**Background**
We are a service company that inspects power lines, pipelines and railways, and we build our own field equipment. Crews drive along the route and launch from access points about 15 km apart. Multicopters waste the battery between masts, and ordinary winged drones need a runway. We need a tailless winged drone that takes off and lands vertically, hovers beside a structure and flies on its wing in between. We will build 20 a year.

**Goals**
- Start and land on a clear patch 2.0 m wide and 1.0 m long, turning rotors included.
- Fly on the wing at 70 km/h in still air, and cover 15 km on one battery.
- Carry the standard camera and radar, or up to 1.5 kg in the same bay.
- Keep a fifth of the thrust in reserve at every rotor when hovering with 1.5 kg.
- Survive a 3 g landing with 1.5 kg on board.
- Swap the payload in the field without tools, and a damaged rotor support with hand tools.

**Constraints**
- Take-off mass with the standard payload: 4.5 kg at most.
- Camera: 180 g, 50 mm wide, 50 mm high, 48 mm long. Its lens, 30 mm in diameter, looks down and projects 29 mm. Two M3 threads 40 mm apart in the front face.
- Radar: 30 g, 28 x 40 x 24 mm, looking forward. Two M3 threads 18 mm apart in the back.
- Our chargers serve six-cell lithium-ion packs of 21.6 V.
- The pilot must be able to stop the rotors by radio. On the ground, one pull by hand must cut power to everything that moves, while the electronics stay live.
- Outdoor use in dry weather.

**Design reasoning**

**What has to be lifted**

My mass budget is 3.5 kg, but the estimate by pieces comes to 4.0 kg, so I size on that. With 1.5 kg in the bay it is 5.3 kg, or 52 N. That payload sits in the nose, so the front rotors carry about 60%: 16 N each.

**Getting from hover to wing flight**

1. *The rotors tilt.* Fixed lift rotors with a pusher would drag four stopped propellers through every kilometre. A tail-sitter would turn camera and radar through 90 degrees and stand a 1 m wing on end in the wind. Four tilting rotors work in both modes.

2. *They sit on cranks.* The propellers are 330 mm across and the tilt shafts 164 mm apart, so rotors straight on the shaft ends would overlap. Shafts 330 mm apart would not fit a 302 mm chord. Cranks of 198 mm put the hubs about 570 mm apart in hover. On the wing, the front rotors hang below and the rear ones stand above, 405 mm apart in height. The price is tilt torque.

3. *One servo turns each pair.* A servo per rotor would have to hold 22 N x 0.198 m = 4.4 N m, which, driven directly, takes four units of this 98 g class, and left and right could disagree. A cross shaft ties them together with two.

**Holding the tilt**

4. *Torque.* The front shaft needs 2 x 16.4 x 0.197 = 6.5 N m with the full payload (16 N/cos 12, for the lean in 7), before the arms' own weight relieves it. The servo holds 3.1 N m continuously; a 16 to 38 tooth belt makes that 3.1 x 38/16 = 7.4, and I rate it at 7. Full thrust asks 2 x 22 x 0.198 = 8.7 N m, within the 10 N m peak but only briefly. The 110 degrees of tilt take 261 degrees at the servo, so it must be a 360 degree type.

5. *Belt pull.* At 10 N m the belt carries 10/0.0181 = 550 N. The servo's spline should not carry that, so its pulley runs in a milled bridge with a bearing on each side. The peak is set by current limit; the belt's life at this pull is to be tested.

6. *Shafts.* Outside the wing they are 12 x 0.7 mm tubes of 7075. At the endplate, 22 N acting 210 mm out gives 70 MPa in bending, about 90 MPa with torsion. Stiffness matters more. Inside the wing the tube is 16 x 0.6 mm and twists 2.4 degrees at full thrust; the 12 mm tube would twist 5.1. Each half runs in a 6801 ball bearing at the centre and an acetal bush at the tip, which sees 32 N.

7. *Yaw.* In hover the front thrust lines lean 12 degrees forward and the rear ones 12 degrees aft. This costs 2% of the lift (1 - cos 12), and lets a diagonal pair turn the aircraft the way its motor torque does.

**A wing that also carries four arms**

8. *Spars.* Full thrust puts 44 N on each side, about 0.69 m out: 30 N m at the middle, where the pod's opening interrupts the lower skin. Two plywood spars, 2 mm thick and 47 and 27 mm deep, run right across. Alone they see 30,400 x 23.6 / 20,800 = 34 MPa there, and 27,200 x 21.6 / 15,500 = 38 MPa at the notches for the root ribs. Their windows start outside the pod. Whether the plywood's grade bears these stresses must be worked out before release.

9. *Skins.* Carbon laminate would be lighter, but needs moulds and hand lay-up for every wing. At 20 a year I take 0.5 mm aircraft plywood, laser cut and rolled. The section therefore bends one way only.

10. *Flaperons.* At 25 m/s, with a hinge coefficient of 0.4, each needs 380 Pa x 0.025 m2 x 0.06 m x 0.4 = 0.23 N m. The servo gives 0.3 continuously and 0.8 at peak, through equal 22 mm arms, for 25 degrees each way.

11. *Endplates are the rear feet.* They close the wing tips, hold the bushes and reach the ground, so no rear legs are needed. A solid 9 mm plywood plate would weigh more than 500 g; thin ASA skins on a foam truss do it with plywood only at the bushes and a printed block at the foot.

**Pod, nose and power**

12. *Pod.* It is 140 mm wide. Two formed shells meet on the centre plane, so neither has an undercut. Electronics slide in on an aluminium deck, which cools the speed controllers; the battery slides in below on a tray and can shift 40 mm aft against a heavy payload. Two thumb screws hold the tray. In its forward place the battery overhangs their seat by 14.5 mm, and a short knurled head would end beneath it, so theirs are 27 mm long.

13. *Nose.* The whole nose is the payload bay. A cone centres it, two unlike tongues key it, and four spring buttons hold it. The lens has a 36 mm port, and the radar looks through its own window.

14. *Power.* The pack is 21.6 V, 6 Ah (130 Wh) and gives 110 A. Four rotors at 19 A, with servos and electronics, draw about 86 A. A bridged 90 A plug in the pod's side feeds all eight drives; avionics and payload branch off ahead of it. The radio stops the rotors by their signal leads, and the servos stay live for a glide.

15. *Wires.* Three phase wires per motor run inside crank, elbow and shaft. Slack loops at the middle take the tilt, so no slip rings are needed.

**How the pieces are made**

- Wing ribs and spars: laser-cut plywood, slotted to locate each other. Mid and rear pod frames: laser-cut plywood.
- Pod and endplate skins: thermoformed ASA; nose barrel and tail surface: ASA sheet bent to shape.
- Front frame, covers, seam strips, sleeve and catches: printed ASA. Dome, radome and hatch frame: printed resin.
- Elbows, motor mounts and bridges: milled 6061. The mounts are aluminium to lead heat into the cranks.
- Stubs, couplers, posts, housings and the tray's thumb screws: turned. Pulleys: toothed bar, sawn and turned.
- Deck, battery tray and payload bracket: bent 5052 sheet. Centre ribs and pulley flanges: flat 6061.
- Bought: 4010 motors, 13 x 6.5 propellers, servos, belts, bearings, speed controllers, autopilot, radio, satellite receiver, battery and connectors.

**Assembly and service**

1. Build both tilt drives on the centre ribs and join the ribs by the stop posts.
2. Add spars and ribs, bond the upper skin, then slide the lower skin on from the front.
3. Fit hatch, flaperons and endplates.
4. Push each wired arm in from the tip, screw its bush home and set one screw at the pulley.
5. Hold the pod 100 mm low, plug in the leads, raise it and fit four M4 screws.
6. Plug in the tilt servos through the pod's mouth, slide in the battery, latch the nose, fit the propellers, and the arming plug last.

To change an arm, take off the nose, unplug the tilt servos, take the pod down, unplug three wires, pull out their sleeve, and undo one screw and the bush.

**Check against the brief**

- Patch 2.0 x 1.0 m: met in size, 1.75 x 0.90 m at the worst tilt. That leaves 50 mm at each end; landing so exactly is to be tested.
- 70 km/h: to be tested. Pitch allows 0.165 m x 150 rev/s = 25 m/s (89 km/h); stall is near 15 m/s, and near 17 (61 km/h) fully loaded. The window is narrow: thrust against drag at 19.4 m/s must be worked out, and the propeller's pitch with it.
- 15 km: to be tested; I estimate 20 to 25 km.
- Payload fit: met for camera and radar (holes 40 and 18 mm apart, 36 mm port for the 30 mm lens); 1.5 kg is the bay's limit.
- Thrust reserve: (22 - 16.4)/22 = 25% at the front, against 20%; to be tested.
- 3 g landing: to be tested. The front leg takes about 130 N, which bends it to 30 MPa (130 x sin 10 x 78 / 58); side loads come on top. Bracket and catches take 45 N, and are still to be calculated.
- Mass 4.5 kg: estimated 4.0 kg, to be weighed.
- Payload swap without tools: met when a whole nose is changed. For a heavy payload the battery must also move aft, and ordinary screws in its tray would call for a key. The thumb screws' heads stand 27 - 14.5 = 12.5 mm ahead of the battery, where two fingers can turn them; whether they stay tight in flight is to be tested.
- Arm swap with hand tools: met, with two hex keys and a pin spanner.
- 21.6 V pack, one-pull cut-off: met, by six cells in series and a plug that feeds all eight drives but not the avionics. Radio stop: wired, to be tested.
- Dry weather: vents and bushes are not rainproof, nor need they be. The speed controllers' heat in a summer hover isn't shown and needs a sum.
- 20 a year: not shown. It takes no laminating moulds, but hours and cost must be added up.

Weak spots, all still open:
- The battery is small, and changing it means taking off the nose and two thumb screws. Whether that suits the crews is to be asked.
- At full thrust the arms twist back and yaw control fades. Stiffer shafts or a thrust limit must restore it.
- The model has no tilt brake yet; the servos hold the angle all the time. Pulling the arming plug while the rotors run down can therefore let the front arms sag and their blades strike the ground beside whoever pulled it. Before release the front cross shaft needs a friction brake that carries the arms' weight without power. This need is missed: the brake's place, torque and wear have to be worked out, and the servo must overcome it at every tilt.
- With the light payload the centre of mass lies at a third of the chord, so the autopilot must hold the pitch. Whether the flaperons have the force for it is to be worked out.
- In wing flight the front propellers reach about 105 mm below the feet, so they must be tilted up before a glide landing. The autopilot's landing routine has to see to it.

design.py (build123d, millimetres) builds the pieces and their assembly, and ends with product, the parts list, where each made piece names the folder of its shop programs. Its other words: bodies: what moves as one, the first standing still; joins: how the copies of a body hold; joints: a tree, each at 0 in the pose drawn; loops: pins that close a linkage; couples: gears, screws, belts and cables; cables: drawn only; order: each copy with the way it comes from, and how far; show: about six seconds of the product at work; yearly: how many are made in a year; spec: the ratings, loads, sizes and flows of such a product; drives: what moves each axis; tools: tool points with their payload; balances: it walks, flies, swims or balances. Part 1 of 4:

FILE: design.py
"""VTOL two tilting cross shafts with four rotors, a wing between endplates, and a pod. The nose points to -x."""

import functools
import math

from build123d import *


UP = (Align.CENTER, Align.CENTER, Align.MIN)
DOWN = (Align.CENTER, Align.CENTER, Align.MAX)
SIDES = (-1, 1)  # left, right
FAR = 2000
CLEAR_M2, CLEAR_M3, CLEAR_M4, CLEAR_M5 = 2.5, 3.4, 4.5, 5.5
TAPPING_PILOT, TAP_DRILL_M3, INSERT_HOLE, INSERT_L = 1.7, 2.5, 3.9, 5
GLUE = 0.05
LEAD_IN = 0.3
CAP_HEADS = {3: (5.5, 3, 2.5)}  # ISO 4762: diameter, height, key
BUTTON_HEADS = {3: (5.7, 1.65, 2), 4: (7.6, 2.2, 2.5), 5: (9.5, 2.75, 3)}  # ISO 7380
CLINCH_NUTS = {4: (5.4, 7.9, 2), 5: (6.4, 8.7, 2)}  # shank, body, height
M3_NUT, SET_SCREW_L = (5.5, 2.4), 2.5  # ISO 4032: across flats, height; ISO 4026 M3
TAPPING_SCREW, WASHER, STANDOFF_D = (2.2, 6.5, 4.2, 1.83), (3.2, 7, 0.5), 4.2

# Wing. In its own frame u runs aft along the flat underside from below the front shaft, and v up from that underside.
HALF_SPAN = 500
PIVOT_HEIGHT = 256
WING_RAKE = 6.5
FRONT_PIVOT, REAR_PIVOT = (0, 22), (164, 14)
SKIN = 0.5
NOSE_U, SKIN_END_U, LAP = -26.5, 193, 14
NOSE_RUNS = [SKIN_END_U - NOSE_U, (14, 135), 1, (76, 40)]  # flats, and arcs as (radius, degrees)
CROWN_R, CROWN_TURN, SHROUD = 400, 22, 20.5
TOP_RUNS = [LAP, (CROWN_R, CROWN_TURN), SHROUD]
HATCH_TURN, HATCH_L, HATCH_W, HATCH_CORNER, HATCH_GAP = 11, 80, 112, 8, 0.3  # turn: degrees along the crown to its middle
HATCH_SCREW_TURN, HATCH_SCREW_Y = 5, 51
HATCH_T, HATCH_FRAME_LAP, HATCH_FLOOR, HATCH_PILOT = 1, 5, 1, 1.9  # the pilot is for ST2.2 screws in resin
HATCH_SEAL, HATCH_SEAL_SQUEEZE = (3, 1), 0.3  # width, thickness
POD_OPENING = [(-13, 25), (18, 61), (44, 61)]  # u, half width

# Ribs and spars
PLY, THIN_PLY, SLOT_PLAY = 3, 2, 0.15
MAIN_SPAR_U, REAR_SPAR_U, SPAR_NOTCH, TIP_NOTCH = 41, 186, 4, 10  # the spars are notched deep only where they no longer bend
SPAR_WINDOW_L, SPAR_FLANGES, SPAR_WINDOW_YS = 56, {MAIN_SPAR_U: 12, REAR_SPAR_U: 8}, (165, 252, 319, 395, 460)
ROOT_RIB_Y, MID_RIB_YS, TIP_RIB_Y = 71.6, (214, 356), HALF_SPAN - PLY / 2
RIB_SHAFT_HOLE, RIB_TAIL_U = 19, 255
RIB_WINDOWS = [(24, 24, 20), (67, 24, 32), (104, 23, 30), (137, 20, 22)]  # u, v, diameter
SADDLE_US, SADDLE_V, SADDLE_DEPTH, SADDLE_END = (64, 160), -11, 21, 12
DOUBLER_T, DOUBLER_W = 1, 14

# Flaperons and their linkage
HINGE_U, FLAP_R, FLAP_CHORD, FLAP_WEDGE, FLAP_THROW = 202, 12, 60, 21, 25
FLAP_RUNS = [FLAP_CHORD, (FLAP_R, 180 + FLAP_WEDGE), FLAP_CHORD - 0.5]
FLAP_GAP = 0.5
FLAP_Y0, FLAP_Y1 = ROOT_RIB_Y + PLY / 2 + FLAP_GAP, HALF_SPAN - PLY - FLAP_GAP
FLAP_SPAN, FLAP_MID_Y = FLAP_Y1 - FLAP_Y0, (FLAP_Y0 + FLAP_Y1) / 2
FLAP_RIB_T, FLAP_RIB_L, FLAP_RIB_WINDOWS, FLAP_EDGE_U = 3, 52, [(24, -4.3, 9.5), (34.5, -6.4, 5.5)], 54
HINGE_PIN_D, HINGE_PIN_L, HINGE_HOLE = 3, 8, 3.05
HORN_T, HORN_ARM, HORN_TONGUE = 1.5, 22, (4, 18)
HORN_SLOT = (HORN_TONGUE[1] - HORN_TONGUE[0] + 0.3, HORN_T + 0.3)
ROD_D, ROD_HOLE, ROD_BEND, ROD_STAND, ROD_LEG = 2, 2.05, 3, 4.5, 9
RETAINER = (ROD_D - 0.09, 6, 0.8)
FLAP_SERVO_U = 112
FLAP_SERVO = dict(length=30, width=12, ears=42, ear_t=2, holes=[(-27, 0), (9, 0)], hole=CLEAR_M2, up=7, down=19, nose=6, boss=10, boss_h=1.5, spline=5, spline_h=3.5)
FLAP_ARM_Z = 11.25  # from the ears' underside to the middle of the arm
BAY_AT, BAY_L, BAY_W, BAY_RIM, COVER_T = (-9, -3), 52, 50, 12, 1.5  # from the servo's axis at its ears
COVER_POST, COVER_SLOT = (5.5, 8), (26, 4)

# Endplates: corners as (x, z, radius)
PLATE_CORNERS = [(382, 317, 6), (-14, 335, 170), (-84, 271, 48), (-84, 205, 43), (172, 195, 270), (355, 9, 6), (495, -0.6, 6)]
PLATE_T, PLATE_RIM_R, PLATE_SEAM = 9, 5, 0.15
CORE_T, CORE_INSET, CORE_RIM, CORE_WEB = PLATE_T - 2 * SKIN, 0.9, 9, 6
CORE_TRUSS = [[(-84, 238), (0, 256), (10, 196), (82, 261), (110, 190), (164, 267), (185, 165), (255, 240), (262, 102), (345, 165), (325, 38), (400, 95), (425, 4)],
              [(-45, 310), (0, 256), (45, 334), (82, 261), (125, 329), (164, 267), (240, 324), (255, 240), (335, 240), (345, 165), (440, 155), (400, 95), (480, 42)],
              [(0, 256), (164, 267), (255, 240), (345, 165), (400, 95)], [(240, 324), (335, 240), (382, 317)], [(335, 240), (440, 155)]]  # lines of webs as (x, z)
HARD_POINT_D = 32
FOOT_BLOCK = [(436, -10), (510, -10), (510, 30), (478, 24), (470, 11), (436, 12)]  # the part of the sole that is solid
BUSH_D, BUSH_PITCH, BUSH_FLANGE_D, BUSH_FLANGE_T = 18, 1, 23, 5
BUSH_BORE, BUSH_LAND_D, BUSH_LAND_L = 12.8, 13.6, 6.5  # only the short land bears, so that the shaft may bend
BUSH_HOLE = BUSH_D + 0.25
NUT_D, NUT_T, NUT_SPIGOT_D, NUT_SPIGOT_L, NUT_FLATS = 25, 3, 22.5, 2.8, 20.5
BUSH_L = PLATE_T + PLY + NUT_T
BUSH_THREAD_L, BUSH_RELIEF_W, BUSH_RELIEF_D = 7, 2, 16.5
BUSH_KEY_D, BUSH_KEY_R, BUSH_KEY_DEPTH = 1.6, 8.75, 2.5  # holes for a pin spanner

# Arms. Lean is the thrust line's angle forward of upright; tilt runs from thrust forward to 20 degrees past upright.
TUBE_D, TUBE_WALL = 12, 0.7
INNER_D, INNER_WALL, SPIGOT_D, SPIGOT_L, COLLAR_L = 16, 0.6, 14.7, 18, 1.5  # inside the wing the shaft is thicker, against twist
COUPLER_Y, COUPLER_BORE, JOURNAL_D, JOURNAL_L = 492, 12.1, 13.5, 6.5
FRONT_ELBOW_Y, REAR_ELBOW_Y = 695, 710
FRONT_LEAN, REAR_LEAN = 44, 23
FRONT_ELBOW_ANGLE, REAR_ELBOW_ANGLE = 83, 90
TILT_RANGE, HOVER_TOE = 110, 12
CRANK = 198
ELBOW_W, ELBOW_R, ELBOW_INNER_R, ELBOW_ARM = 15, 6, 3.5, 20
ELBOW_SEAT, ELBOW_PASSAGE, ELBOW_THROAT, SOCKET_D, ELBOW_LINER_T = 7.5, 10.5, 3, 12.03, 0.5
STUB_D, STUB_BORE, STUB_MOUTH, STUB_Y, ARM_SCREW_Y = 11.98, 8.5, 12.5, (0.5, 52), 14.25
STUB_WEB, DRILL_POINT = (10.5, 18), 118  # the stub stays solid between these two drill points, round its screw
TUBE_HOLE_D, ELBOW_SCREW_AT, MOUNT_SCREW_AT = 3.1, 14, -19.5  # set screws key the bonded tubes and end flush with their bores
MOUNT_D, MOUNT_T, MOUNT_TOP, MOUNT_RING_D = 42, 6, 10, 16
MOUNT_RINGS, MOUNT_CORNER = ((-24, -15), (15, 22)), 2.5
MOUNT_GRIP, MOUNT_RIM, MOUNT_RELIEF = 2, 1.5, 14
WIRE_HOLE_D, WIRE_HOLE_Y, WIRE_SLEEVE_BORE, WIRE_SLEEVE_R, PHASE_WIRE_D = 8, 40, 6, 9, 2
GROMMET_BORE, GROMMET_GRIP, GROMMET_LIP = 8, 4, 1.5

# Outrunner 4010 (four M3 on a 25 circle, two M3 at 12 for the propeller) and its 13 x 6.5 propeller
MOTOR_D, MOTOR_H, MOTOR_BASE_H, MOTOR_RING_TOP, MOTOR_SEAT_D, MOTOR_SHAFT_D = 45, 31, 7, 23, 18, 4
STATOR_D, STATOR_STACK, STATOR_HUB = 40, 10, 13
MOTOR_BOLT_CIRCLE, MOTOR_TAP_DEPTH = 25, 5.5
PROP_PITCH, PROP_HUB_D, PROP_HUB_T, PROP_BOLT_PITCH, PROP_PLATE_T = 165, 20, 8, 12, 2
PROP_SECTIONS = [(8.5, 9, 5), (16, 16, 4.5), (27, 30, 3.5), (42, 38, 3), (70, 35, 2.6), (105, 29, 2), (140, 22, 1.5), (158, 18, 1.2), (165, 11, 1)]  # radius, chord, thickness
PROP_AZIMUTHS = (-45, -129, 60, 137)  # front left, front right, rear left, rear right
PROP_HANDS = (1, -1, -1, 1)  # 1 turns anticlockwise seen from above

# Tilt drives. In a drive's frame z runs along the cross shaft, away from the servo, and y from the shaft to the servo.
BELT_PITCH, BELT_W, BELT_TEETH, SERVO_TEETH, SHAFT_TEETH = 3, 15, 70, 16, 38  # 3MGT
BELT_CENTRES, BELT_SLANT, BELT_SLIDE = 63.6, 28, 2
BELT_LAND, BELT_BACK, BELT_TOOTH = 0.38, 0.8, [(0.9, 0), (0.78, 0.55), (0.56, 0.92), (0.2, 1.12)]  # half width, depth
GROOVE = [(1.15, 0), (0.94, 0.52), (0.66, 0.96), (0, 1.2)]  # 3MGT pulley stock: half width, depth
PULLEY_FACE, BELT_Z = 16, 1.5
CENTRE_RIB_T, CENTRE_RIB_GAP = 1.5, 40
KEEL = [(-8, 2, 0), (-14, -52, 10), (0, -73, 10), (62, -39, 20), (104, -45, 20), (166, -81, 10), (185, -56, 10), (185, 2, 0)]  # u, v, radius
KEEL_WINDOWS = [[(48, 1, 6), (134, 1, 6), (134, 30, 6), (48, 38, 6)], [(60, -6, 5), (109, -6, 5), (109, -37, 5), (60, -31, 5)]]
KEEL_HOLES = [(-27, 14, 12), (0, -20, 12), (21, -11, 18), (31, 11, 12), (31, 37, 12), (141, -17, 16), (172, -26, 14)]  # u, v, diameter
SHAFT_BEARING, SERVO_BEARING, BEARING_PRESS, JOURNAL_PLAY = (12, 21, 5), (10, 19, 5), 0.015, 0.02  # 6801 and 6800, in N7 seats; their journals slide out
HOUSING_D, HOUSING_FLANGE_D, HOUSING_FLANGE_T, HOUSING_LIP_D, HOUSING_LIP_T = 24, 27, 1.5, 18.5, 1
SHAFT_FLANGE_D, SHAFT_FLANGE_T, SHAFT_HUB_D, SHAFT_NOSE, END_PLAY = 38.2, 1.5, 16, (14.5, 0.5), 0.05
PULLEY_HOLE_D, PULLEY_HOLE_R, PULLEY_TAP_DEPTH, ARM_SCREW_HOLE = 6, 12.4, 6, 3.1
PULLEY_TURN, LUG_TURN, LUG_W, LUG_R, LUG_FILLET = -3 * 360 / SHAFT_TEETH, 18, 5, 24.5, 3
STOP_R, STOP_ANGLE, STOP_D = 23.5, 72.5, 6  # the lugs of the pulley's flanges meet a post just beyond each end of the tilt
TILT_SERVO = dict(length=40.4, width=20, ears=54.5, ear_t=2.5, holes=[(x, y) for x in (-34.85, 14.65) for y in (-5, 5)], hole=4.4, up=10, down=31, nose=10.1, boss=13, boss_h=1.6, spline=5.9, spline_h=3.8)
SPLINE_TEETH, SPLINE_DEPTH = 25, 0.25  # the 25-tooth servo spline
SERVO_SHOULDER, SERVO_SCREW_SEAT, SERVO_SCREW_BORE = (11.6, 0.5), 6, 6
SPLINE_RELIEF_D, SPLINE_RELIEF_W = 6.2, 0.7  # the broach runs out in this undercut, so that the spline's end bears on the socket's whole floor
SERVO_FLOAT = 0.3  # between each shoulder of the servo pulley and its bearing
BRIDGE_W, BRIDGE_LEG, BRIDGE_BOSS_D, BRIDGE_LIP_D, BRIDGE_WINDOW, BRIDGE_CORNER = 16, 6, 23, 16.5, (-21.5, 12), 2.5
TAP_DEPTH, TAP_DRILL_DEPTH = 7, 8.5
RIB_IN, RIB_OUT = CENTRE_RIB_GAP / 2, CENTRE_RIB_GAP / 2 + CENTRE_RIB_T
BEARING_Z = RIB_IN - HOUSING_FLANGE_T
SERVO_Z = -RIB_OUT - TILT_SERVO["ear_t"]
SERVO_BEARING_Z = BELT_Z + PULLEY_FACE / 2 + SERVO_SHOULDER[1]
SERVO_PULLEY_Z = 2 * BELT_Z - SERVO_BEARING_Z - SERVO_BEARING[2]
SPLINE_L = SERVO_Z + TILT_SERVO["up"] + TILT_SERVO["boss_h"] + TILT_SERVO["spline_h"] - SERVO_PULLEY_Z

# Pod: rows of (x, belly, foot of the flat side, top of the flat side, crown)
POD_R, POD_Z, POD_WALL, POD_PLAY, POD_SEAM = 70, 153, 1, 0.2, 0.1
SEAM_X, SEAM_GAP, TAIL_X = -80, 0.3, 377
POD_ROWS = [(-90, 83, 152.9, 153.1, 223), (-40, 83, 152.9, 153.1, 223), (-25, 83, 152.9, 160, 225), (-10, 83, 152.9, 180, 238), (5, 83, 152.9, 203, 250), (20, 83, 152.9, 224, 260), (45, 84, 153, 248, 274),
            (90, 89, 156, 270, 292), (145, 105, 170, 288, 308), (200, 135, 195, 296, 316), (260, 180, 228, 298, 318), (320, 224, 253, 298, 318), (387, 262, 270, 298, 318)]
TAIL_TIP_Z, TAIL_HEADING, TAIL_RUNS, TAIL_T = 262.6, 190.5, [10, (171, 21), 111], 0.8
TRIM_R, WINDOW_R = 7.5, 3
VENTS, VENT_L, VENT_W = [(x, z) for x in (58, 170) for z in (196, 206)], 30, 6
ARMING_AT, ARMING_CUT, ARMING_SCREWS = (100, 206), (25, 14), 33
XT90, ARMING_FLANGE, ARMING_DEPTH = (21, 10.2, 10), (41, 18, 4), 16  # the XT90 plug: width, height, engagement
CATCH_ANGLES, CATCH_X, CATCH_L, CATCH_W = (42, 138, 222, 318), -75, 25, 22  # degrees from the top
CATCH_CORNER, CATCH_SCREW_X = 3, -118
CATCH_T, CATCH_ROOT_X, CATCH_PAD, CATCH_BARB, CATCH_RAMP = 3, -123, 15, 1.6, (10, 4)  # ramp: length, drop
SLEEVE_X, SLEEVE_WALL, SLEEVE_PLAY, SLEEVE_CONE = (CATCH_ROOT_X, -63), 1.2, 0.35, (5, 2)  # cone: length, drop
DOME_X, DOME_SEAM_X, DOME_WALL, DOME_LIP = -180, -176, 1.2, 8
DOME_SCREW_X, DOME_SCALLOP_R, DOME_SCALLOP_Y, DOME_BOSS_D, DOME_BOSS_Y = -186, 14, 67.5, 16, 63.5
DOME_LEDGE_T, DOME_LEDGE_Y, DOME_LEDGE_X, DOME_LEDGE_PLAY = 3, 61, -193, 0.1
RADOME_HALF_ANGLE, RADOME_RAISE, RADOME_Y, RADOME_SCREW_TURN, RADOME_BOSS = 14, 5, 58, 63, (9, 7)
BARREL_SEAM_ANGLE, BARREL_SEAM_GAP = 158, 0.3
LEG_D, LEG_WALL, LEG_LEAN, LEG_FOOT_X, LEG_L, LEG_CAP = 10, 1, 10, -68, 96, 1

# Inside the pod
FRONT_FRAME_X, FRONT_FRAME_T, FRAME_WEB, FRAME_RIM = -42, 3, 9, (2, 6)  # rear face; rim: thickness, width
MID_FRAME_X, MID_FRAME_TOP, REAR_FRAME_X = 84, 180, 198
LEG_BLOCK, LEG_BLOCK_TOP, LEG_SOCKET_D, FRAME_BOSS_D = (24, 46), 103.5, 10.2, 10
STRIP_W, STRIP_T, STRIP_GAP, TONGUE_X, TONGUE_ROOT_T = 12, 1.2, 2, SEAM_X + 1, 5
STRIP_XS = [(FRONT_FRAME_X, MID_FRAME_X), (MID_FRAME_X + PLY, REAR_FRAME_X), (REAR_FRAME_X + PLY, TAIL_X - 5)]
RAIL_Y, RAIL_X, RAIL_FEET, RAIL_RAMP = 18.5, -60, (90, 97), 24  # feet: its underside in the leg's block and in the mid frame
SHEET_T, SHEET_BEND = 1, 1
DECK_Z, DECK_X, DECK_HALF, DECK_NOSE_HALF, DECK_TAPER = 152, (-77, 168), 64, 43, (100, 56)
DECK_EAR_Y, DECK_EAR_W, DECK_SCREW_Z = 55, 14, 143
DECK_WINDOWS = [(-42, 0, 44, 54), (27, 0, 54, 52), (84, -40, 54, 30), (84, 40, 54, 30), (85, 0, 34, 18)]  # x, y, length, width
TRAY_Z, TRAY_END_X, TRAY_HALF, TRAY_TAB_W, TRAY_SCREW, TRAY_TAPER = 106, 97, 42, 36, (11, 96.5), (10, 6)
THUMB_HEAD, THUMB_L, THUMB_THREAD_L, THUMB_KNURL = (9, 27), 25, 10, (20, 0.4)  # head: diameter, length, to reach 12.5 ahead of the battery; knurl: grooves, radius
TRAY_WINDOWS = [(-47, 0, 22, 26), (2, 0, 34, 24), (66, 0, 48, 26), (2, -31, 32, 13), (2, 31, 32, 13), (63, -31, 40, 13), (63, 31, 40, 13)]
BATTERY, BATTERY_X, BATTERY_R, BATTERY_PAD = (135, 58, 39), -14, 8, (100, 38, 1.5)  # right forward for the light payload; it goes 40 aft for the heavy one
STRAP_XS, STRAP_W, STRAP_T = (-26, 30), 16, 1.2
BOARD, BOARD_CORNER, BOARD_X, BOARD_HOLES, STANDOFF_H = (68, 84, 1.6), 3, -42, (59, 75), 6
BATTERY_PADS, ARMING_PADS, PAD_PITCH, PAD_HOLE = (-27, -21), (-27, 21), 14, 4.4
AUTOPILOT_PLUG, PAYLOAD_PLUG, TILT_PLUGS = (23.6, 0), (-13, -36), [(10, -4.5), (10, 7)]
PLUG_PEGS = [(29.42, y, 3) for y in (-3.85, 3.85)]  # x, y, diameter: Micro-Fit 3.0, ten poles
ESC_PLUGS, XT90_PITCH, XT30_PITCH = [(28, -27.6), (28, 27.6), (28, -16), (28, 16)], 11, 5
ESC, ESC_XS, ESC_Y, ESC_SCREWS = (45, 24, 9), (27, 142), 44, 34
ESC_SOCKETS, ESC_SOCKET_DEPTH = {"supply": (-11, 10.4, 5.4), "signal": (0, 7, 3), "motor": (11, 13.6, 5.4)}, 4  # x, length, width
AUTOPILOT, AUTOPILOT_X, DAMPER_T, SOCKET_PITCH = (54, 39, 16), 85, 4, (10, 12)
RADIO, RADIO_X, RADIO_SCREWS = (36, 26, 11), 148, 26
GNSS = (32, 32, 9)
UNIT_TAP_DEPTH = 6
BRACKET_X, BRACKET_H, BRACKET_EAR, BRACKET_T = -165, 44, 30, 1.5
CAMERA, CAMERA_Z, CAMERA_LENS, CAMERA_PORT, CAMERA_SCREWS = (48, 50, 50), 141, (30, 29), 36, 40
RADAR, RADAR_Z, RADAR_SCREWS, RADAR_SCREW_Z = (24, 28, 40), 4, 18, 17.5


def sin(degrees):
    return math.sin(math.radians(degrees))


def cos(degrees):
    return math.cos(math.radians(degrees))


def polar(radius, degrees, centre=(0, 0)):
    return (centre[0] + radius * cos(degrees), centre[1] + radius * sin(degrees))


def pitch_radius(teeth):
    return teeth * BELT_PITCH / (2 * math.pi)


def trace(start, heading, runs, inset=0):
    """Follows flats and clockwise arcs; gives the edges that lie inset to their right, and the end's place and heading."""
    edges, at = [], start
    for run in runs:
        if isinstance(run, tuple):
            radius, turn = run
            centre = polar(radius, heading - 90, at)
            edges.append(Edge.make_three_point_arc(*(polar(radius - inset, heading + 90 - turn * part, centre) for part in (0, 0.5, 1))))
            heading -= turn
            at = polar(radius, heading + 90, centre)
        else:
            end = polar(run, heading, at)
            edges.append(Edge.make_line(polar(inset, heading - 90, at), polar(inset, heading - 90, end)))
            at = end
    return edges, at, heading


def closed(*runs):
    """A face from runs of edges and single points, joined in turn by straight lines."""
    ends = [(Vector(run), Vector(run)) if isinstance(run, tuple) else (run[0] @ 0, run[-1] @ 1) for run in runs]
    links = [Edge.make_line(a[1], b[0]) for a, b in zip(ends, ends[1:] + ends[:1])]
    face = Face(Wire([*links, *(edge for run in runs if not isinstance(run, tuple) for edge in run)]))
    return face if face.normal_at().Z > 0 else -face


def band(start, heading, runs, outer, inner):
    """The section of a skin between two insets of a traced line."""
    return closed(trace(start, heading, runs, outer)[0], [edge.reversed() for edge in trace(start, heading, runs, inner)[0][::-1]])


def rounded_polygon(corners):
    with BuildSketch() as outline:
        add(closed(*[corner[:2] for corner in corners]))
        for x, y, radius in corners:
            if radius:
                fillet(outline.vertices().sort_by_distance((x, y, 0))[0], radius)
    return outline.sketch


def circles(rows):
    return [Pos(x, y) * Face(Wire.make_circle(d / 2)) for x, y, d in rows]


def turned(points):
    """The half section of a round piece from (diameter, z) points."""
    return Plane.XZ * closed(*[(d / 2, z) for d, z in points])


def slab(x0, x1):
    return Solid.make_box(x1 - x0, FAR, FAR, Plane(origin=(x0, -FAR / 2, -FAR / 2)))


def spot(place, *point):
    return (place * Pos(*point)).position


# Frames
WING = Pos(0, 0, PIVOT_HEIGHT) * Rot(0, -WING_RAKE, 0) * Pos(0, 0, -FRONT_PIVOT[1])
UPRIGHT = Rot(90, 0, 0)  # a flat piece's y becomes up, and its thickness runs along -y
ACROSS = Location(Plane.YZ)  # a flat piece's x runs along the span, and its thickness aft
FLIP = Rot(180, 0, 0)
LAP_START, LAP_HEADING = trace((SKIN_END_U, 0), 180, NOSE_RUNS)[1:]
CROWN_CENTRE = polar(CROWN_R, LAP_HEADING - 90, polar(LAP, LAP_HEADING, LAP_START))
PIVOTS = [spot(WING, u, 0, v) for u, v in (FRONT_PIVOT, REAR_PIVOT)]
SHAFTS = [Pos(pivot) * Rot(0, -lean, 0) for pivot, lean in zip(PIVOTS, (FRONT_LEAN, REAR_LEAN))]
DRIVES = [Location(Plane(origin=(u, 0, v), x_dir=(way * cos(BELT_SLANT), 0, sin(BELT_SLANT)), z_dir=(0, way, 0))) for (u, v), way in ((FRONT_PIVOT, 1), (REAR_PIVOT, -1))]
LEG = Pos(LEG_FOOT_X, 0, LEG_D / 2 + LEG_CAP) * Rot(0, LEG_LEAN, 0)


def outward(side):
    """Turns z toward that side's wing tip."""
    return Rot(-90 * side, 0, 0)


def on_crown(turn, inset=0):
    """A place on the wing's crown, turn degrees behind the lap, with z outward."""
    u, v = polar(CROWN_R - inset, LAP_HEADING + 90 - turn, CROWN_CENTRE)
    return Pos(u, 0, v) * Rot(0, turn - LAP_HEADING, 0)


def in_rib(drive, x, y):
    """A point of a drive's frame as (u, v)."""
    point = spot(drive, x, y, 0)
    return (point.X, point.Z)


def in_bay(side, x, y, v=0):
    """A point beside a flaperon servo's axis, in the wing's frame."""
    return Pos(FLAP_SERVO_U + x, side * (FLAP_MID_Y - FLAP_ARM_Z + y), v)


HATCH_SCREWS = [on_crown(HATCH_TURN + way * HATCH_SCREW_TURN, SKIN) * Pos(0, side * HATCH_SCREW_Y) for way in SIDES for side in (-1, 0, 1)]
COVER_SCREWS = [(BAY_AT[0] + a * (BAY_L + BAY_RIM) / 2, BAY_AT[1] + b * (BAY_W + BAY_RIM) / 2) for a in SIDES for b in SIDES]
STOPS = [polar(STOP_R, 90 + way * STOP_ANGLE) for way in SIDES]


# Wing

def pod_opening():
    """The notch in the underside for the tilt drives and the saddle, as (u, y) corners."""
    saddle = ROOT_RIB_Y + (PLY + SLOT_PLAY) / 2
    half = [*POD_OPENING, (POD_OPENING[-1][0], saddle), (SKIN_END_U + 1, saddle)]
    return half + [(u, -y) for u, y in half[::-1]]


def lower_skin_openings():
    with BuildSketch() as openings:
        add(closed(*pod_opening()))
        with Locations([in_bay(side, *BAY_AT) for side in SIDES]):
            RectangleRounded(BAY_L, BAY_W, 3)
        with Locations([in_bay(side, *screw) for side in SIDES for screw in COVER_SCREWS]):
            Circle(CLEAR_M3 / 2)
    return openings.sketch


def make_lower_skin():
    """The underside and the leading edge, which laps over the upper skin."""
    with BuildPart() as skin:
        extrude(Plane.XZ * band((SKIN_END_U, 0), 180, [*NOSE_RUNS, LAP], 0, SKIN), HALF_SPAN, both=True)
        extrude(lower_skin_openings(), 2 * SKIN, both=True, mode=Mode.SUBTRACT)
    return skin.part


def make_upper_skin():
    with BuildPart() as skin:
        extrude(Plane.XZ * band(LAP_START, LAP_HEADING, TOP_RUNS, SKIN, 2 * SKIN), HALF_SPAN, both=True)
        with BuildSketch(Plane(on_crown(HATCH_TURN))):
            RectangleRounded(HATCH_L + 2 * HATCH_GAP, HATCH_W + 2 * HATCH_GAP, HATCH_CORNER + HATCH_GAP)
        extrude(amount=-10, mode=Mode.SUBTRACT)
    return skin.part


def crown_band(outer, inner):
    return Solid.extrude(Plane.XZ.offset(-HATCH_W) * band(LAP_START, LAP_HEADING, TOP_RUNS, outer, inner), (0, -2 * HATCH_W, 0))


def make_hatch():
    """Lies flush over the satellite receiver."""
    with BuildPart() as hatch:
        with BuildSketch(Plane(on_crown(HATCH_TURN))):
            RectangleRounded(HATCH_L, HATCH_W, HATCH_CORNER)
        extrude(amount=-10)
        add(crown_band(SKIN, SKIN + HATCH_T), mode=Mode.INTERSECT)
        with Locations(HATCH_SCREWS):
            Cylinder(CLEAR_M2 / 2, 4, mode=Mode.SUBTRACT)
    return hatch.part


def make_hatch_seal():
    """Drawn at its free thickness, midway between hatch and frame."""
    top = SKIN + HATCH_T - HATCH_SEAL_SQUEEZE / 2
    with BuildPart() as seal:
        with BuildSketch(Plane(on_crown(HATCH_TURN))):
            RectangleRounded(HATCH_L, HATCH_W, HATCH_CORNER)
            offset(amount=-HATCH_SEAL[0], mode=Mode.SUBTRACT)
        extrude(amount=-10)
        add(crown_band(top, top + HATCH_SEAL[1]), mode=Mode.INTERSECT)
    return seal.part


GNSS_SEAT = on_crown(HATCH_TURN, GNSS[2] + 3)
SEAL_SEAT = SKIN + HATCH_T + HATCH_SEAL[1] - HATCH_SEAL_SQUEEZE


def make_hatch_frame():
    """A closed tray under the hatch; the screws draw the hatch onto its bosses, which sets the seal's squeeze."""
    middle = Plane(on_crown(HATCH_TURN))
    with BuildPart() as rebate:
        with BuildSketch(middle):
            RectangleRounded(HATCH_L + 2 * HATCH_GAP, HATCH_W + 2 * HATCH_GAP, HATCH_CORNER + HATCH_GAP)
        extrude(amount=-12)
        add(crown_band(0, SEAL_SEAT), mode=Mode.INTERSECT)
    with BuildPart() as frame:
        with BuildSketch(middle):
            RectangleRounded(HATCH_L + 2 * HATCH_FRAME_LAP, HATCH_W + 2 * HATCH_FRAME_LAP, HATCH_CORNER + HATCH_FRAME_LAP)
        extrude(amount=-12)
        add(crown_band(2 * SKIN, SEAL_SEAT + HATCH_FLOOR), mode=Mode.INTERSECT)
        with Locations(GNSS_SEAT * Pos(0, 0, -HATCH_FLOOR)):  # well for the satellite receiver
            Box(GNSS[0] + 3, GNSS[1] + 3, GNSS[2] + 2, align=UP)
        add(rebate.part, mode=Mode.SUBTRACT)
        with Locations([screw * Pos(0, 0, -HATCH_T) for screw in HATCH_SCREWS]):
            Cylinder(2, 2, align=DOWN)
            with Locations((0, 0, -1)):
                Cylinder(2.75, 5.5, align=DOWN)
            Cylinder(HATCH_PILOT / 2, 20, mode=Mode.SUBTRACT)
        with Locations(GNSS_SEAT):
            Box(GNSS[0] + 1, GNSS[1] + 1, 20, align=UP, mode=Mode.SUBTRACT)
            Cylinder(5, 6, mode=Mode.SUBTRACT)  # for the lead's plug; the receiver's tape closes it
    return frame.part


def wing_section():
    nose = trace((SKIN_END_U, 0), 180, NOSE_RUNS, SKIN + GLUE)[0]
    top = trace(LAP_START, LAP_HEADING, TOP_RUNS, 2 * SKIN + GLUE)[0]
    return closed(nose, top)


def spar_top(u):
    """The crown's inner height over the spar's lower edge."""
    reach = abs(u - CROWN_CENTRE[0]) + THIN_PLY / 2
    return CROWN_CENTRE[1] + math.sqrt((CROWN_R - 2 * SKIN - GLUE) ** 2 - reach ** 2)


def nut_spigot(play=0):
    """Centres a bush's nut in the tip rib, and keeps it from turning."""
    with BuildSketch() as spigot:
        Circle((NUT_SPIGOT_D + play) / 2)
        Rectangle(NUT_D, NUT_FLATS + play, mode=Mode.INTERSECT)
    return spigot.sketch


def rib_outline(kind):
    """A plywood rib, slotted from below. Root and tip ribs run on beside the flaperon; the root rib's skirt is the pod's saddle."""
    with BuildSketch() as rib:
        add(wing_section())
        if kind == "mid":
            with Locations((REAR_SPAR_U + THIN_PLY / 2, 0)):
                Rectangle(FAR, FAR, align=(Align.MIN, Align.CENTER), mode=Mode.SUBTRACT)
        else:
            shoulder = polar(FLAP_R, 90 - FLAP_WEDGE, (HINGE_U, FLAP_R))
            end = trace(LAP_START, LAP_HEADING, TOP_RUNS, 2 * SKIN + GLUE)[0][-1] @ 1
            add(closed((SKIN_END_U, SKIN + GLUE), (RIB_TAIL_U, SKIN + GLUE), (RIB_TAIL_U, shoulder[1] - (RIB_TAIL_U - shoulder[0]) * sin(FLAP_WEDGE) / cos(FLAP_WEDGE)), shoulder, (end.X, end.Y)))
            add(circles([(HINGE_U, FLAP_R, HINGE_PIN_D + 0.1)]), mode=Mode.SUBTRACT)
        if kind == "root":
            front, rear = SADDLE_US[0] - SADDLE_END, SADDLE_US[1] + SADDLE_END
            add(rounded_polygon([(front - 6, 2, 0), (front, -SADDLE_DEPTH, 8), (rear, -SADDLE_DEPTH, 8), (rear + 6, 2, 0)]))
            add(circles([(u, SADDLE_V, CLEAR_M4) for u in SADDLE_US]), mode=Mode.SUBTRACT)
        for u in (MAIN_SPAR_U, REAR_SPAR_U):
            with Locations((u, spar_top(u) - (TIP_NOTCH if kind == "tip" else SPAR_NOTCH))):
                Rectangle(THIN_PLY + SLOT_PLAY, 60, align=(Align.CENTER, Align.MAX), mode=Mode.SUBTRACT)
        with Locations(FRONT_PIVOT, REAR_PIVOT):
            add(nut_spigot(SLOT_PLAY) if kind == "tip" else circles([(0, 0, RIB_SHAFT_HOLE)]), mode=Mode.SUBTRACT)
        add(circles(RIB_WINDOWS[1:3] if kind == "tip" else RIB_WINDOWS), mode=Mode.SUBTRACT)
    return rib.sketch


def make_rib(kind="mid"):
    with BuildPart() as rib:
        extrude(rib_outline(kind), THIN_PLY if kind == "mid" else PLY, dir=(0, 0, 1))
    return rib.part


def make_root_rib():
    return make_rib("root")


def make_tip_rib():
    return make_rib("tip")


def make_spar(u):
    top, bottom = spar_top(u), SKIN + GLUE
    with BuildPart() as spar:
        with BuildSketch():
            with Locations((0, (top + bottom) / 2)):
                Rectangle(2 * HALF_SPAN, top - bottom)
                with Locations([(side * y, 0) for side in SIDES for y in SPAR_WINDOW_YS]):
                    SlotOverall(SPAR_WINDOW_L, top - bottom - 2 * SPAR_FLANGES[u], mode=Mode.SUBTRACT)
            for ribs, thickness, notch in (((ROOT_RIB_Y,), PLY, SPAR_NOTCH), (MID_RIB_YS, THIN_PLY, SPAR_NOTCH), ((TIP_RIB_Y,), PLY, TIP_NOTCH)):
                with Locations([(side * y, top) for side in SIDES for y in ribs]):
                    Rectangle(thickness + SLOT_PLAY, 2 * notch, mode=Mode.SUBTRACT)
        extrude(amount=THIN_PLY)
    return spar.part


def make_main_spar():
    return make_spar(MAIN_SPAR_U)


def make_rear_spar():
    return make_spar(REAR_SPAR_U)


def make_servo_pad():
    """Stiffens the skin round a servo bay and holds the cover's nuts in six-sided pockets; two arms reach the rib and the main spar."""
    rib = MID_RIB_YS[0] + THIN_PLY / 2 - FLAP_MID_Y + FLAP_ARM_Z
    spar = MAIN_SPAR_U + THIN_PLY / 2 - FLAP_SERVO_U
    with BuildPart() as pad:
        with BuildSketch():
            with Locations(BAY_AT):
                RectangleRounded(BAY_L + 2 * BAY_RIM + 2, BAY_W + 2 * BAY_RIM + 2, 5)
                Rectangle(20, BAY_AT[1] - rib, align=(Align.CENTER, Align.MAX))
                Rectangle(BAY_AT[0] - spar, 20, align=(Align.MAX, Align.CENTER))
                RectangleRounded(BAY_L, BAY_W, 3, mode=Mode.SUBTRACT)
            with Locations(COVER_SCREWS):
                RegularPolygon(M3_NUT[0] / 2 + GLUE, 6, major_radius=False, mode=Mode.SUBTRACT)
        extrude(amount=PLY)
    return pad.part


def make_servo_cover(side):
    """Closes the bay from below; the servo is screwed to its two posts."""
    with BuildPart() as cover:
        with BuildSketch():
            with Locations(BAY_AT):
                RectangleRounded(BAY_L + 2 * BAY_RIM, BAY_W + 2 * BAY_RIM, 6)
            with Locations((0, FLAP_ARM_Z)):
                SlotOverall(*COVER_SLOT, mode=Mode.SUBTRACT)
            with Locations(COVER_SCREWS):
                Circle(CLEAR_M3 / 2, mode=Mode.SUBTRACT)
        extrude(amount=-COVER_T)
        with Locations([(x, -COVER_POST[1] / 2) for x, _ in FLAP_SERVO["holes"]]):
            Box(*COVER_POST, FLAP_R + 4, align=UP)
        with Locations([Pos(x, 0, FLAP_R) * UPRIGHT for x, _ in FLAP_SERVO["holes"]]):
            Cylinder(TAPPING_PILOT / 2, 20, mode=Mode.SUBTRACT)
        if side < 0:
            mirror(about=Plane.XZ, mode=Mode.REPLACE)
    return cover.part


def make_left_servo_cover():
    return make_servo_cover(-1)


def make_right_servo_cover():
    return make_servo_cover(1)


# Flaperons, about their hinge line

def make_flaperon_skin():
    """One sheet rolled round the nose; both its edges are bonded to the trailing edge strip."""
    with BuildPart() as skin:
        extrude(Plane.XZ * band((FLAP_CHORD, -FLAP_R), 180, FLAP_RUNS, 0, SKIN), FLAP_SPAN / 2, both=True)
        with Locations((sum(HORN_TONGUE) / 2, 0, -FLAP_R)):
            Box(*HORN_SLOT, 4 * SKIN, mode=Mode.SUBTRACT)
    return skin.part


def flaperon_edge_section():
    with BuildSketch() as section:
        add(closed(trace((FLAP_CHORD - SKIN, -FLAP_R), 180, [FLAP_CHORD - SKIN, *FLAP_RUNS[1:]], SKIN + GLUE)[0]))
        with Locations((FLAP_EDGE_U, 0)):
            Rectangle(FAR, FAR, align=(Align.MAX, Align.CENTER), mode=Mode.SUBTRACT)
    return section.sketch


def make_flaperon_edge():
    """A bevelled strip that closes the trailing edge, and with it the flaperon's torsion box."""
    with BuildPart() as strip:
        extrude(Plane.XZ * flaperon_edge_section(), FLAP_SPAN / 2, both=True)
    return strip.part


def make_flaperon_rib():
    with BuildPart() as rib:
        with BuildSketch():
            add(closed(trace((FLAP_RIB_L, -FLAP_R), 180, [FLAP_RIB_L, FLAP_RUNS[1], FLAP_RIB_L], SKIN + 3 * GLUE)[0]))
            add(circles([(0, 0, HINGE_HOLE), *FLAP_RIB_WINDOWS]), mode=Mode.SUBTRACT)
        extrude(amount=FLAP_RIB_T)
    return rib.part


def make_flaperon_horn():
    front, rear = HORN_TONGUE
    with BuildPart() as horn:
        with BuildSketch():
            add(rounded_polygon([(front, 2, 1), (front, -FLAP_R - 1, 0), (-5.5, -HORN_ARM, 3), (0, -HORN_ARM - 5.5, 3), (rear, -FLAP_R - 1, 0), (rear, 2, 1)]))
            add(circles([(0, -HORN_ARM, ROD_HOLE)]), mode=Mode.SUBTRACT)
        extrude(amount=HORN_T)
    return horn.part


def make_pushrod():
    """Both ends are bent square and go through the servo arm and the horn."""
    length = HINGE_U - FLAP_SERVO_U
    with BuildPart() as rod:
        with BuildLine() as line:
            FilletPolyline((0, ROD_STAND - ROD_LEG), (0, ROD_STAND), (length, ROD_STAND), (length, ROD_STAND - ROD_LEG), radius=ROD_BEND)
        with BuildSketch(Plane.XZ.offset(ROD_LEG - ROD_STAND)):
            Circle(ROD_D / 2)
        sweep(path=line.wire())
    return rod.part


# Endplates, drawn flat with x and y as the aircraft's x and z

@functools.cache
def plate_body(inset):
    """One side of an endplate with its rounded rim, inset from the outside."""
    with BuildPart() as body:
        with BuildSketch(Plane.XY.offset(-PLATE_RIM_R)):
            add(rounded_polygon(PLATE_CORNERS))
            if inset:
                offset(amount=-inset)
        extrude(amount=PLATE_RIM_R + PLATE_T / 2 - inset, dir=(0, 0, 1))
        fillet(body.edges().group_by(Axis.Z)[-1], PLATE_RIM_R - inset)
    return body.part


def make_endplate_skin(side):
    with BuildPart() as skin:
        add(plate_body(0))
        add(plate_body(SKIN), mode=Mode.SUBTRACT)
        split(bisect_by=Plane.XY.offset(PLATE_SEAM / 2))
        with Locations([(pivot.X, pivot.Z) for pivot in PIVOTS]):
            Cylinder(BUSH_HOLE / 2, 2 * PLATE_T, mode=Mode.SUBTRACT)
        if side > 0:
            mirror(about=Plane.XY, mode=Mode.REPLACE)
    return skin.part


def make_left_endplate_skin():
    return make_endplate_skin(-1)


def make_right_endplate_skin():
    return make_endplate_skin(1)


def core_outline(inset=CORE_INSET):
    with BuildSketch() as outline:
        add(rounded_polygon(PLATE_CORNERS))
        offset(amount=-inset)
    return outline.sketch


def core_openings():
    """They leave a rim and a truss of webs, with a ring round each hard point and a notch for the foot block."""
    pivots = [(pivot.X, pivot.Z) for pivot in PIVOTS]
    with BuildSketch() as openings:
        add(core_outline(CORE_RIM))
        for line in CORE_TRUSS:
            for (x0, z0), (x1, z1) in zip(line, line[1:]):
                with Locations(((x0 + x1) / 2, (z0 + z1) / 2)):
                    Rectangle(math.hypot(x1 - x0, z1 - z0), CORE_WEB, math.degrees(math.atan2(z1 - z0, x1 - x0)), mode=Mode.SUBTRACT)
        add([closed(*[(x - CORE_WEB, z + CORE_WEB) for x, z in FOOT_BLOCK]), *circles([(*at, HARD_POINT_D + 2 * CORE_WEB) for at in pivots])], mode=Mode.SUBTRACT)
        add([closed(*FOOT_BLOCK), *circles([(*at, HARD_POINT_D + 0.1) for at in pivots])])
    return openings.sketch


def make_endplate_core():
    """About its middle. Its edge is rounded to back both skins at their seam."""
    with BuildPart() as core:
        extrude(core_outline(), CORE_T / 2, both=True)
        fillet(core.edges().filter_by(Plane.XY), CORE_T / 2 - GLUE)
        extrude(core_openings(), CORE_T, both=True, mode=Mode.SUBTRACT)
    return core.part


def make_hard_point():
    with BuildPart() as ring:
        Cylinder(HARD_POINT_D / 2, CORE_T, align=UP)
        Cylinder(BUSH_HOLE / 2, CORE_T, align=UP, mode=Mode.SUBTRACT)
    return ring.part


def make_foot_block():
    """Fills the rim at the corner on which the aircraft stands."""
    with BuildPart() as block:
        add(plate_body(SKIN + PLATE_SEAM))
        split(bisect_by=Plane.XY)
        extrude(closed(*FOOT_BLOCK), PLATE_T, both=True, mode=Mode.INTERSECT)
        mirror(about=Plane.XY)
    return block.part


def bush_bore():
    """As (diameter, z), from the inner end to the flange."""
    land = BUSH_LAND_L - BUSH_L
    return [(BUSH_LAND_D + 2 * LEAD_IN, -BUSH_L), (BUSH_LAND_D, LEAD_IN - BUSH_L), (BUSH_LAND_D, land), (BUSH_BORE, land), (BUSH_BORE, BUSH_FLANGE_T)]


def make_pivot_bush():
    """Stays on its arm. It carries the coupler's journal, and as a hollow screw clamps the endplate to the tip rib."""
    relief = BUSH_THREAD_L - BUSH_L
    with BuildPart() as bush:
        revolve(turned([(BUSH_D - 1.5, -BUSH_L), (BUSH_D, 0.75 - BUSH_L), (BUSH_D, relief), (BUSH_RELIEF_D, relief), (BUSH_RELIEF_D, relief + BUSH_RELIEF_W), (BUSH_D, relief + BUSH_RELIEF_W),
                        (BUSH_D, 0), (BUSH_FLANGE_D, 0), (BUSH_FLANGE_D, BUSH_FLANGE_T - 1), (BUSH_FLANGE_D - 2, BUSH_FLANGE_T), *bush_bore()[::-1]]))
        with Locations((0, 0, BUSH_FLANGE_T)), PolarLocations(BUSH_KEY_R, 2):
            Hole(BUSH_KEY_D / 2, BUSH_KEY_DEPTH)
    return bush.part


def make_bush_nut():
    """The flange bears on the tip rib's inner face, which is z = 0."""
    with BuildPart() as nut:
        Cylinder(NUT_D / 2, NUT_T, align=DOWN)
        extrude(nut_spigot(), NUT_SPIGOT_L)
        Cylinder(BUSH_D / 2, 4 * NUT_T, mode=Mode.SUBTRACT)
    return nut.part


# Arms

STUB_END, STUB_MOUTH_Y = STUB_Y[1] + SPIGOT_L, STUB_Y[1] + 1
SHAFT_START_Y, COUPLER_END_Y = COUPLER_Y - SPIGOT_L, COUPLER_Y + COLLAR_L + JOURNAL_L


def drill_cone(d):
    return d / 2 / math.tan(math.radians(DRILL_POINT / 2))


def spigot_profile():
    """What goes into the inner shaft, and the collar that stops it, as (diameter, depth from the end)."""
    return [(SPIGOT_D - 2 * LEAD_IN, 0), (SPIGOT_D, LEAD_IN), (SPIGOT_D, SPIGOT_L), (INNER_D, SPIGOT_L), (INNER_D, SPIGOT_L + COLLAR_L)]


STUB_JOURNAL = [(STUB_D - 4 * LEAD_IN, 0), (STUB_D, 2 * LEAD_IN), (STUB_D, STUB_Y[1] - COLLAR_L - STUB_Y[0])]
COUPLER_JOURNAL = [(JOURNAL_D - 2 * LEAD_IN, 0), (JOURNAL_D, LEAD_IN), (JOURNAL_D, JOURNAL_L)]


def make_shaft_stub():
    """The inner end of a shaft: it runs in the bearing, plugs into the pulley and lets the wires out. z counts from the aircraft's middle."""
    outside = [*((d, STUB_Y[0] + depth) for d, depth in STUB_JOURNAL), *((d, STUB_END - depth) for d, depth in spigot_profile()[::-1])]
    mouth = [(STUB_MOUTH, STUB_END), (STUB_MOUTH, STUB_MOUTH_Y + drill_cone(STUB_MOUTH - STUB_BORE)), (STUB_BORE, STUB_MOUTH_Y)]
    with BuildPart() as stub:
        revolve(turned([(0, STUB_WEB[0]), (STUB_BORE, STUB_WEB[0] - drill_cone(STUB_BORE)), (STUB_BORE, STUB_Y[0]), *outside, *mouth, (STUB_BORE, STUB_WEB[1] + drill_cone(STUB_BORE)), (0, STUB_WEB[1])]))
        with Locations(Pos(0, 0, ARM_SCREW_Y) * UPRIGHT):  # tapped through
            Cylinder(1.5, 2 * STUB_D, mode=Mode.SUBTRACT)
        with Locations(Pos(0, 0, WIRE_HOLE_Y) * UPRIGHT):
            Cylinder(WIRE_HOLE_D / 2, STUB_D, align=DOWN, mode=Mode.SUBTRACT)
    return stub.part


def make_inner_shaft():
    with BuildPart() as shaft:
        with BuildSketch(Plane.XY.offset(STUB_Y[1])):
            Circle(INNER_D / 2)
            Circle(INNER_D / 2 - INNER_WALL, mode=Mode.SUBTRACT)
        extrude(amount=COUPLER_Y - STUB_Y[1])
    return shaft.part


def make_shaft_coupler():
    """Joins the inner shaft to the thin outer one; its turned journal runs in the bush."""
    outside = [*((d, SHAFT_START_Y + depth) for d, depth in spigot_profile()), *((d, COUPLER_END_Y - depth) for d, depth in COUPLER_JOURNAL[::-1])]
    with BuildPart() as coupler:
        revolve(turned([*outside, (COUPLER_BORE, COUPLER_END_Y), (COUPLER_BORE, SHAFT_START_Y)]))
    return coupler.part


def make_shaft(elbow_y):
    """The outer part of a cross shaft, from its coupler to its elbow."""
    with BuildPart() as shaft:
        with BuildSketch(Plane.XZ.offset(-SHAFT_START_Y)):
            Circle(TUBE_D / 2)
            Circle(TUBE_D / 2 - TUBE_WALL, mode=Mode.SUBTRACT)
        extrude(amount=elbow_y - ELBOW_SEAT - SHAFT_START_Y, dir=(0, 1, 0))
        with Locations((0, elbow_y - ELBOW_SCREW_AT)):
            Cylinder(TUBE_HOLE_D / 2, 2 * TUBE_D, mode=Mode.SUBTRACT)
    return shaft.part


def make_front_shaft():
    return make_shaft(FRONT_ELBOW_Y)


def make_rear_shaft():
    return make_shaft(REAR_ELBOW_Y)


def make_crank_leg():
    with BuildPart() as leg:
        with BuildSketch(Plane.YZ.offset(ELBOW_SEAT)):
            Circle(TUBE_D / 2)
            Circle(TUBE_D / 2 - TUBE_WALL, mode=Mode.SUBTRACT)
        extrude(amount=CRANK + MOUNT_RINGS[1][1] - ELBOW_SEAT)
        with Locations((ELBOW_SCREW_AT, 0)):
            Cylinder(TUBE_HOLE_D / 2, 2 * TUBE_D, mode=Mode.SUBTRACT)
        with Locations((CRANK + MOUNT_SCREW_AT, 0)):
            Cylinder(TUBE_HOLE_D / 2, TUBE_D, align=DOWN, mode=Mode.SUBTRACT)
    return leg.part


def elbow_outline(angle):
    half = ELBOW_W / 2
    inner, outer = (polar(way * half / sin(angle / 2), angle / 2) for way in (1, -1))
    far = polar(ELBOW_ARM, angle)
    return rounded_polygon([(ELBOW_ARM, -half, 0), (ELBOW_ARM, half, 0), (*inner, ELBOW_INNER_R), (*polar(half, angle - 90, far), 0), (*polar(half, angle + 90, far), 0), (*outer, half)])


def make_elbow(angle):
    """The crank leg goes in along x and the cross shaft at angle; the motor's wires pass through the throat."""
    mouths = [Vector(polar(ELBOW_ARM, turn)) for turn in (0, angle)]
    with BuildPart() as elbow:
        extrude(elbow_outline(angle), ELBOW_W / 2, both=True)
        rims = [edge for edge in elbow.edges() if abs(edge.center().Z) > 1 and all(math.dist(tuple(edge.center())[:2], tuple(mouth)[:2]) > 1 for mouth in mouths)]
        fillet(rims, ELBOW_R)
        for turn in (0, angle):
            with Locations(Rot(0, 0, turn) * Pos(ELBOW_ARM, 0) * Rot(0, 90, 0)):
                CounterSinkHole(SOCKET_D / 2, SOCKET_D / 2 + LEAD_IN, ELBOW_ARM - ELBOW_SEAT, 90)
                Hole(ELBOW_PASSAGE / 2, ELBOW_ARM + ELBOW_THROAT)
        with Locations([polar(ELBOW_SCREW_AT, turn) for turn in (0, angle)]):  # tapped in both walls
            Cylinder(1.5, 2 * ELBOW_W, mode=Mode.SUBTRACT)
    return elbow.part


def make_front_elbow():
    return make_elbow(FRONT_ELBOW_ANGLE)


def make_rear_elbow():
    return make_elbow(REAR_ELBOW_ANGLE)


MOTOR_BOLTS = [polar(MOTOR_BOLT_CIRCLE / 2, 45 + 90 * k) for k in range(4)]
PROP_BOLTS = [(0, way * PROP_BOLT_PITCH / 2) for way in SIDES]

def mount_outline():
    (start, _), (_, end) = MOUNT_RINGS
    with BuildSketch() as outline:
        Circle(MOUNT_D / 2)
        with Locations(((start + end) / 2, 0)):
            Rectangle(end - start, MOUNT_RING_D)
        fillet([corner for corner in outline.vertices() if abs(math.hypot(corner.X, corner.Y) - MOUNT_D / 2) < 0.01], MOUNT_CORNER)
    return outline.sketch


def mount_pocket():
    with BuildSketch() as pocket:
        Circle(MOUNT_D / 2 - MOUNT_RIM)
        Rectangle(MOUNT_RINGS[1][0] - MOUNT_RINGS[0][1], MOUNT_D, mode=Mode.INTERSECT)
        fillet(pocket.vertices(), MOUNT_CORNER)
    return pocket.sketch


def make_motor_mount():
    """A dished plate on two rings; it leads the motor's heat into the crank."""
    underside = MOUNT_TOP - MOUNT_T
    with BuildPart() as mount:
        extrude(Pos(0, 0, underside) * mount_outline(), MOUNT_T, dir=(0, 0, 1))
        extrude(Pos(0, 0, underside) * mount_pocket(), MOUNT_T - MOUNT_GRIP, dir=(0, 0, 1), mode=Mode.SUBTRACT)
        for start, end in MOUNT_RINGS:
            with BuildSketch(Plane.YZ.offset(start)):
                Circle(MOUNT_RING_D / 2)
                Rectangle(MOUNT_RING_D, MOUNT_TOP, align=(Align.CENTER, Align.MIN))
            extrude(amount=end - start)
        Cylinder(SOCKET_D / 2, 2 * MOUNT_D, rotation=(0, 90, 0), mode=Mode.SUBTRACT)
        with Locations((MOUNT_SCREW_AT, 0)):  # tapped
            Cylinder(1.5, MOUNT_RING_D, align=DOWN, mode=Mode.SUBTRACT)
        extrude(Compound(circles([(0, 0, MOUNT_RELIEF), *((*at, CLEAR_M3) for at in MOTOR_BOLTS)])).faces(), MOUNT_TOP, dir=(0, 0, 1), mode=Mode.SUBTRACT)
    return mount.part


def make_motor_base():
    with BuildPart() as base:
        revolve(turned([(MOTOR_SHAFT_D + 0.2, 0), (MOTOR_D - 6, 0), (MOTOR_D - 0.5, 4), (MOTOR_D - 0.5, MOTOR_BASE_H - 0.5), (STATOR_HUB, MOTOR_BASE_H - 0.5), (STATOR_HUB, MOTOR_RING_TOP), (MOTOR_SHAFT_D + 0.2, MOTOR_RING_TOP)]))
        with Locations(MOTOR_BOLTS):
            Cylinder(1.5, MOTOR_TAP_DEPTH, align=UP, mode=Mode.SUBTRACT)
        with Locations((MOTOR_D / 2, 0, 4)):  # where the three leads leave
            Box(12, 8, 8, mode=Mode.SUBTRACT)
    return base.part


def make_motor_stator():
    with BuildPart() as stator:
        with Locations((0, 0, (MOTOR_BASE_H + MOTOR_RING_TOP) / 2)):
            Cylinder(STATOR_D / 2, STATOR_STACK)
            Cylinder(STATOR_D / 2 - 1.5, STATOR_STACK + 5)
            Cylinder(STATOR_HUB / 2, MOTOR_H, mode=Mode.SUBTRACT)
            with PolarLocations(STATOR_D * 0.42, 12):
                Box(STATOR_D * 0.3, 1.2, MOTOR_H, mode=Mode.SUBTRACT)
    return stator.part


def make_motor_ring():
    """The steel ring with its magnets."""
    with BuildPart() as ring:
        revolve(turned([(STATOR_D + 0.5, MOTOR_BASE_H), (MOTOR_D, MOTOR_BASE_H), (MOTOR_D, MOTOR_RING_TOP + 2), (MOTOR_D - 3, MOTOR_RING_TOP + 2), (MOTOR_D - 3, MOTOR_RING_TOP), (STATOR_D + 0.5, MOTOR_RING_TOP)]))
    return ring.part


def make_motor_cap():
    """The spoked cap with the shaft and the propeller's seat."""
    with BuildPart() as cap:
        revolve(turned([(0, 0.5), (MOTOR_SHAFT_D, 0.5), (MOTOR_SHAFT_D, MOTOR_RING_TOP + 0.3), (MOTOR_D - 6, MOTOR_RING_TOP + 0.3), (MOTOR_D - 6, MOTOR_RING_TOP), (MOTOR_D - 3, MOTOR_RING_TOP), (MOTOR_D - 3, MOTOR_RING_TOP + 2.5),
                        (MOTOR_SEAT_D + 2, MOTOR_H - 2.5), (MOTOR_SEAT_D, MOTOR_H - 1.5), (MOTOR_SEAT_D, MOTOR_H), (MOTOR_SHAFT_D, MOTOR_H), (MOTOR_SHAFT_D, MOTOR_H + 4), (0, MOTOR_H + 4)]))
        with BuildSketch(Plane.XY.offset(MOTOR_RING_TOP - 1)):
            with PolarLocations(15, 5):
                SlotOverall(11, 6.5, rotation=90)
        extrude(amount=10, mode=Mode.SUBTRACT)
        with Locations([(x, y, MOTOR_H) for x, y in PROP_BOLTS]):
            Hole(1.5, MOTOR_TAP_DEPTH)
    return cap.part


def make_propeller(hand):
    sections = []
    for radius, chord, thick in PROP_SECTIONS:
        pitch = min(math.degrees(math.atan(PROP_PITCH / (2 * math.pi * radius))), 0.75 * radius, 22)
        lead = min(0.3 * chord + 2, chord / 2)
        point = lambda s, h: Vector(radius, hand * ((lead - s * chord) * cos(pitch) - h * thick * sin(pitch)), PROP_HUB_T / 2 + (lead - s * chord) * sin(pitch) + h * thick * cos(pitch))
        foil = Edge.make_spline([point(*p) for p in ((1, 0.05), (0.65, 0.42), (0.3, 0.6), (0.08, 0.38), (0, 0), (0.08, -0.3), (0.3, -0.4), (0.65, -0.3), (1, -0.15))], parameters=[0, 3, 6, 8, 9, 10, 12, 15, 18])
        sections.append(Wire([foil, Edge.make_line(foil @ 1, foil @ 0)]))
    with BuildPart() as propeller:
        Cylinder(PROP_HUB_D / 2, PROP_HUB_T, align=UP)
        with PolarLocations(0, 2):
            add(Solid.make_loft(sections))
        Cylinder(MOTOR_SHAFT_D / 2 + 0.02, 3 * PROP_HUB_T, mode=Mode.SUBTRACT)
        with Locations(PROP_BOLTS):
            Cylinder(CLEAR_M3 / 2, 3 * PROP_HUB_T, mode=Mode.SUBTRACT)
    return propeller.part


def make_propeller_plate():
    with BuildPart() as plate:
        with BuildSketch():
            Circle(PROP_HUB_D / 2)
            add(circles([(0, 0, MOTOR_SHAFT_D), *((x, y, CLEAR_M3) for x, y in PROP_BOLTS)]), mode=Mode.SUBTRACT)
        extrude(amount=PROP_PLATE_T)
    return plate.part


# Tilt drives

STOP_HOLES = [in_rib(drive, *hole) for drive in DRIVES for hole in STOPS]


def make_centre_rib():
    """Carries a bearing of each shaft; its keel takes one tilt servo and both bridges, in slots that tension the belts."""
    frame_ends = [spot(on_crown(HATCH_TURN), way * (HATCH_L / 2 + HATCH_FRAME_LAP + 1), 0, 0).X for way in SIDES]
    with BuildPart() as rib:
        with BuildSketch():
            add(wing_section())
            add(rounded_polygon(KEEL))
            with Locations((REAR_SPAR_U - THIN_PLY / 2 - GLUE, 0)):
                Rectangle(FAR, FAR, align=(Align.MIN, Align.CENTER), mode=Mode.SUBTRACT)
            with Locations((MAIN_SPAR_U, SKIN + GLUE)):
                Rectangle(THIN_PLY + SLOT_PLAY, 60, align=(Align.CENTER, Align.MIN), mode=Mode.SUBTRACT)
            add(closed((frame_ends[0], 60), (frame_ends[0], 44), (frame_ends[0] + 50, 42), (frame_ends[1], 35), (frame_ends[1], 60)), mode=Mode.SUBTRACT)  # under the hatch frame
            add([rounded_polygon(window) for window in KEEL_WINDOWS], mode=Mode.SUBTRACT)
            add(circles([*KEEL_HOLES, *((*pivot, HOUSING_D) for pivot in (FRONT_PIVOT, REAR_PIVOT)), *((*at, CLEAR_M3) for at in STOP_HOLES)]), mode=Mode.SUBTRACT)
            for drive, way in zip(DRIVES, (1, -1)):
                with Locations(in_rib(drive, TILT_SERVO["nose"] - TILT_SERVO["length"] / 2, BELT_CENTRES)):
                    RectangleRounded(TILT_SERVO["length"] + 0.6, TILT_SERVO["width"] + 2 * BELT_SLIDE + 0.6, 1, rotation=way * BELT_SLANT, mode=Mode.SUBTRACT)
                with Locations([in_rib(drive, x, BELT_CENTRES + y) for x, y in TILT_SERVO["holes"]]):
                    SlotCenterToCenter(2 * BELT_SLIDE, CLEAR_M3, rotation=90 + way * BELT_SLANT, mode=Mode.SUBTRACT)
        extrude(amount=CENTRE_RIB_T, dir=(0, 0, 1))
    return rib.part
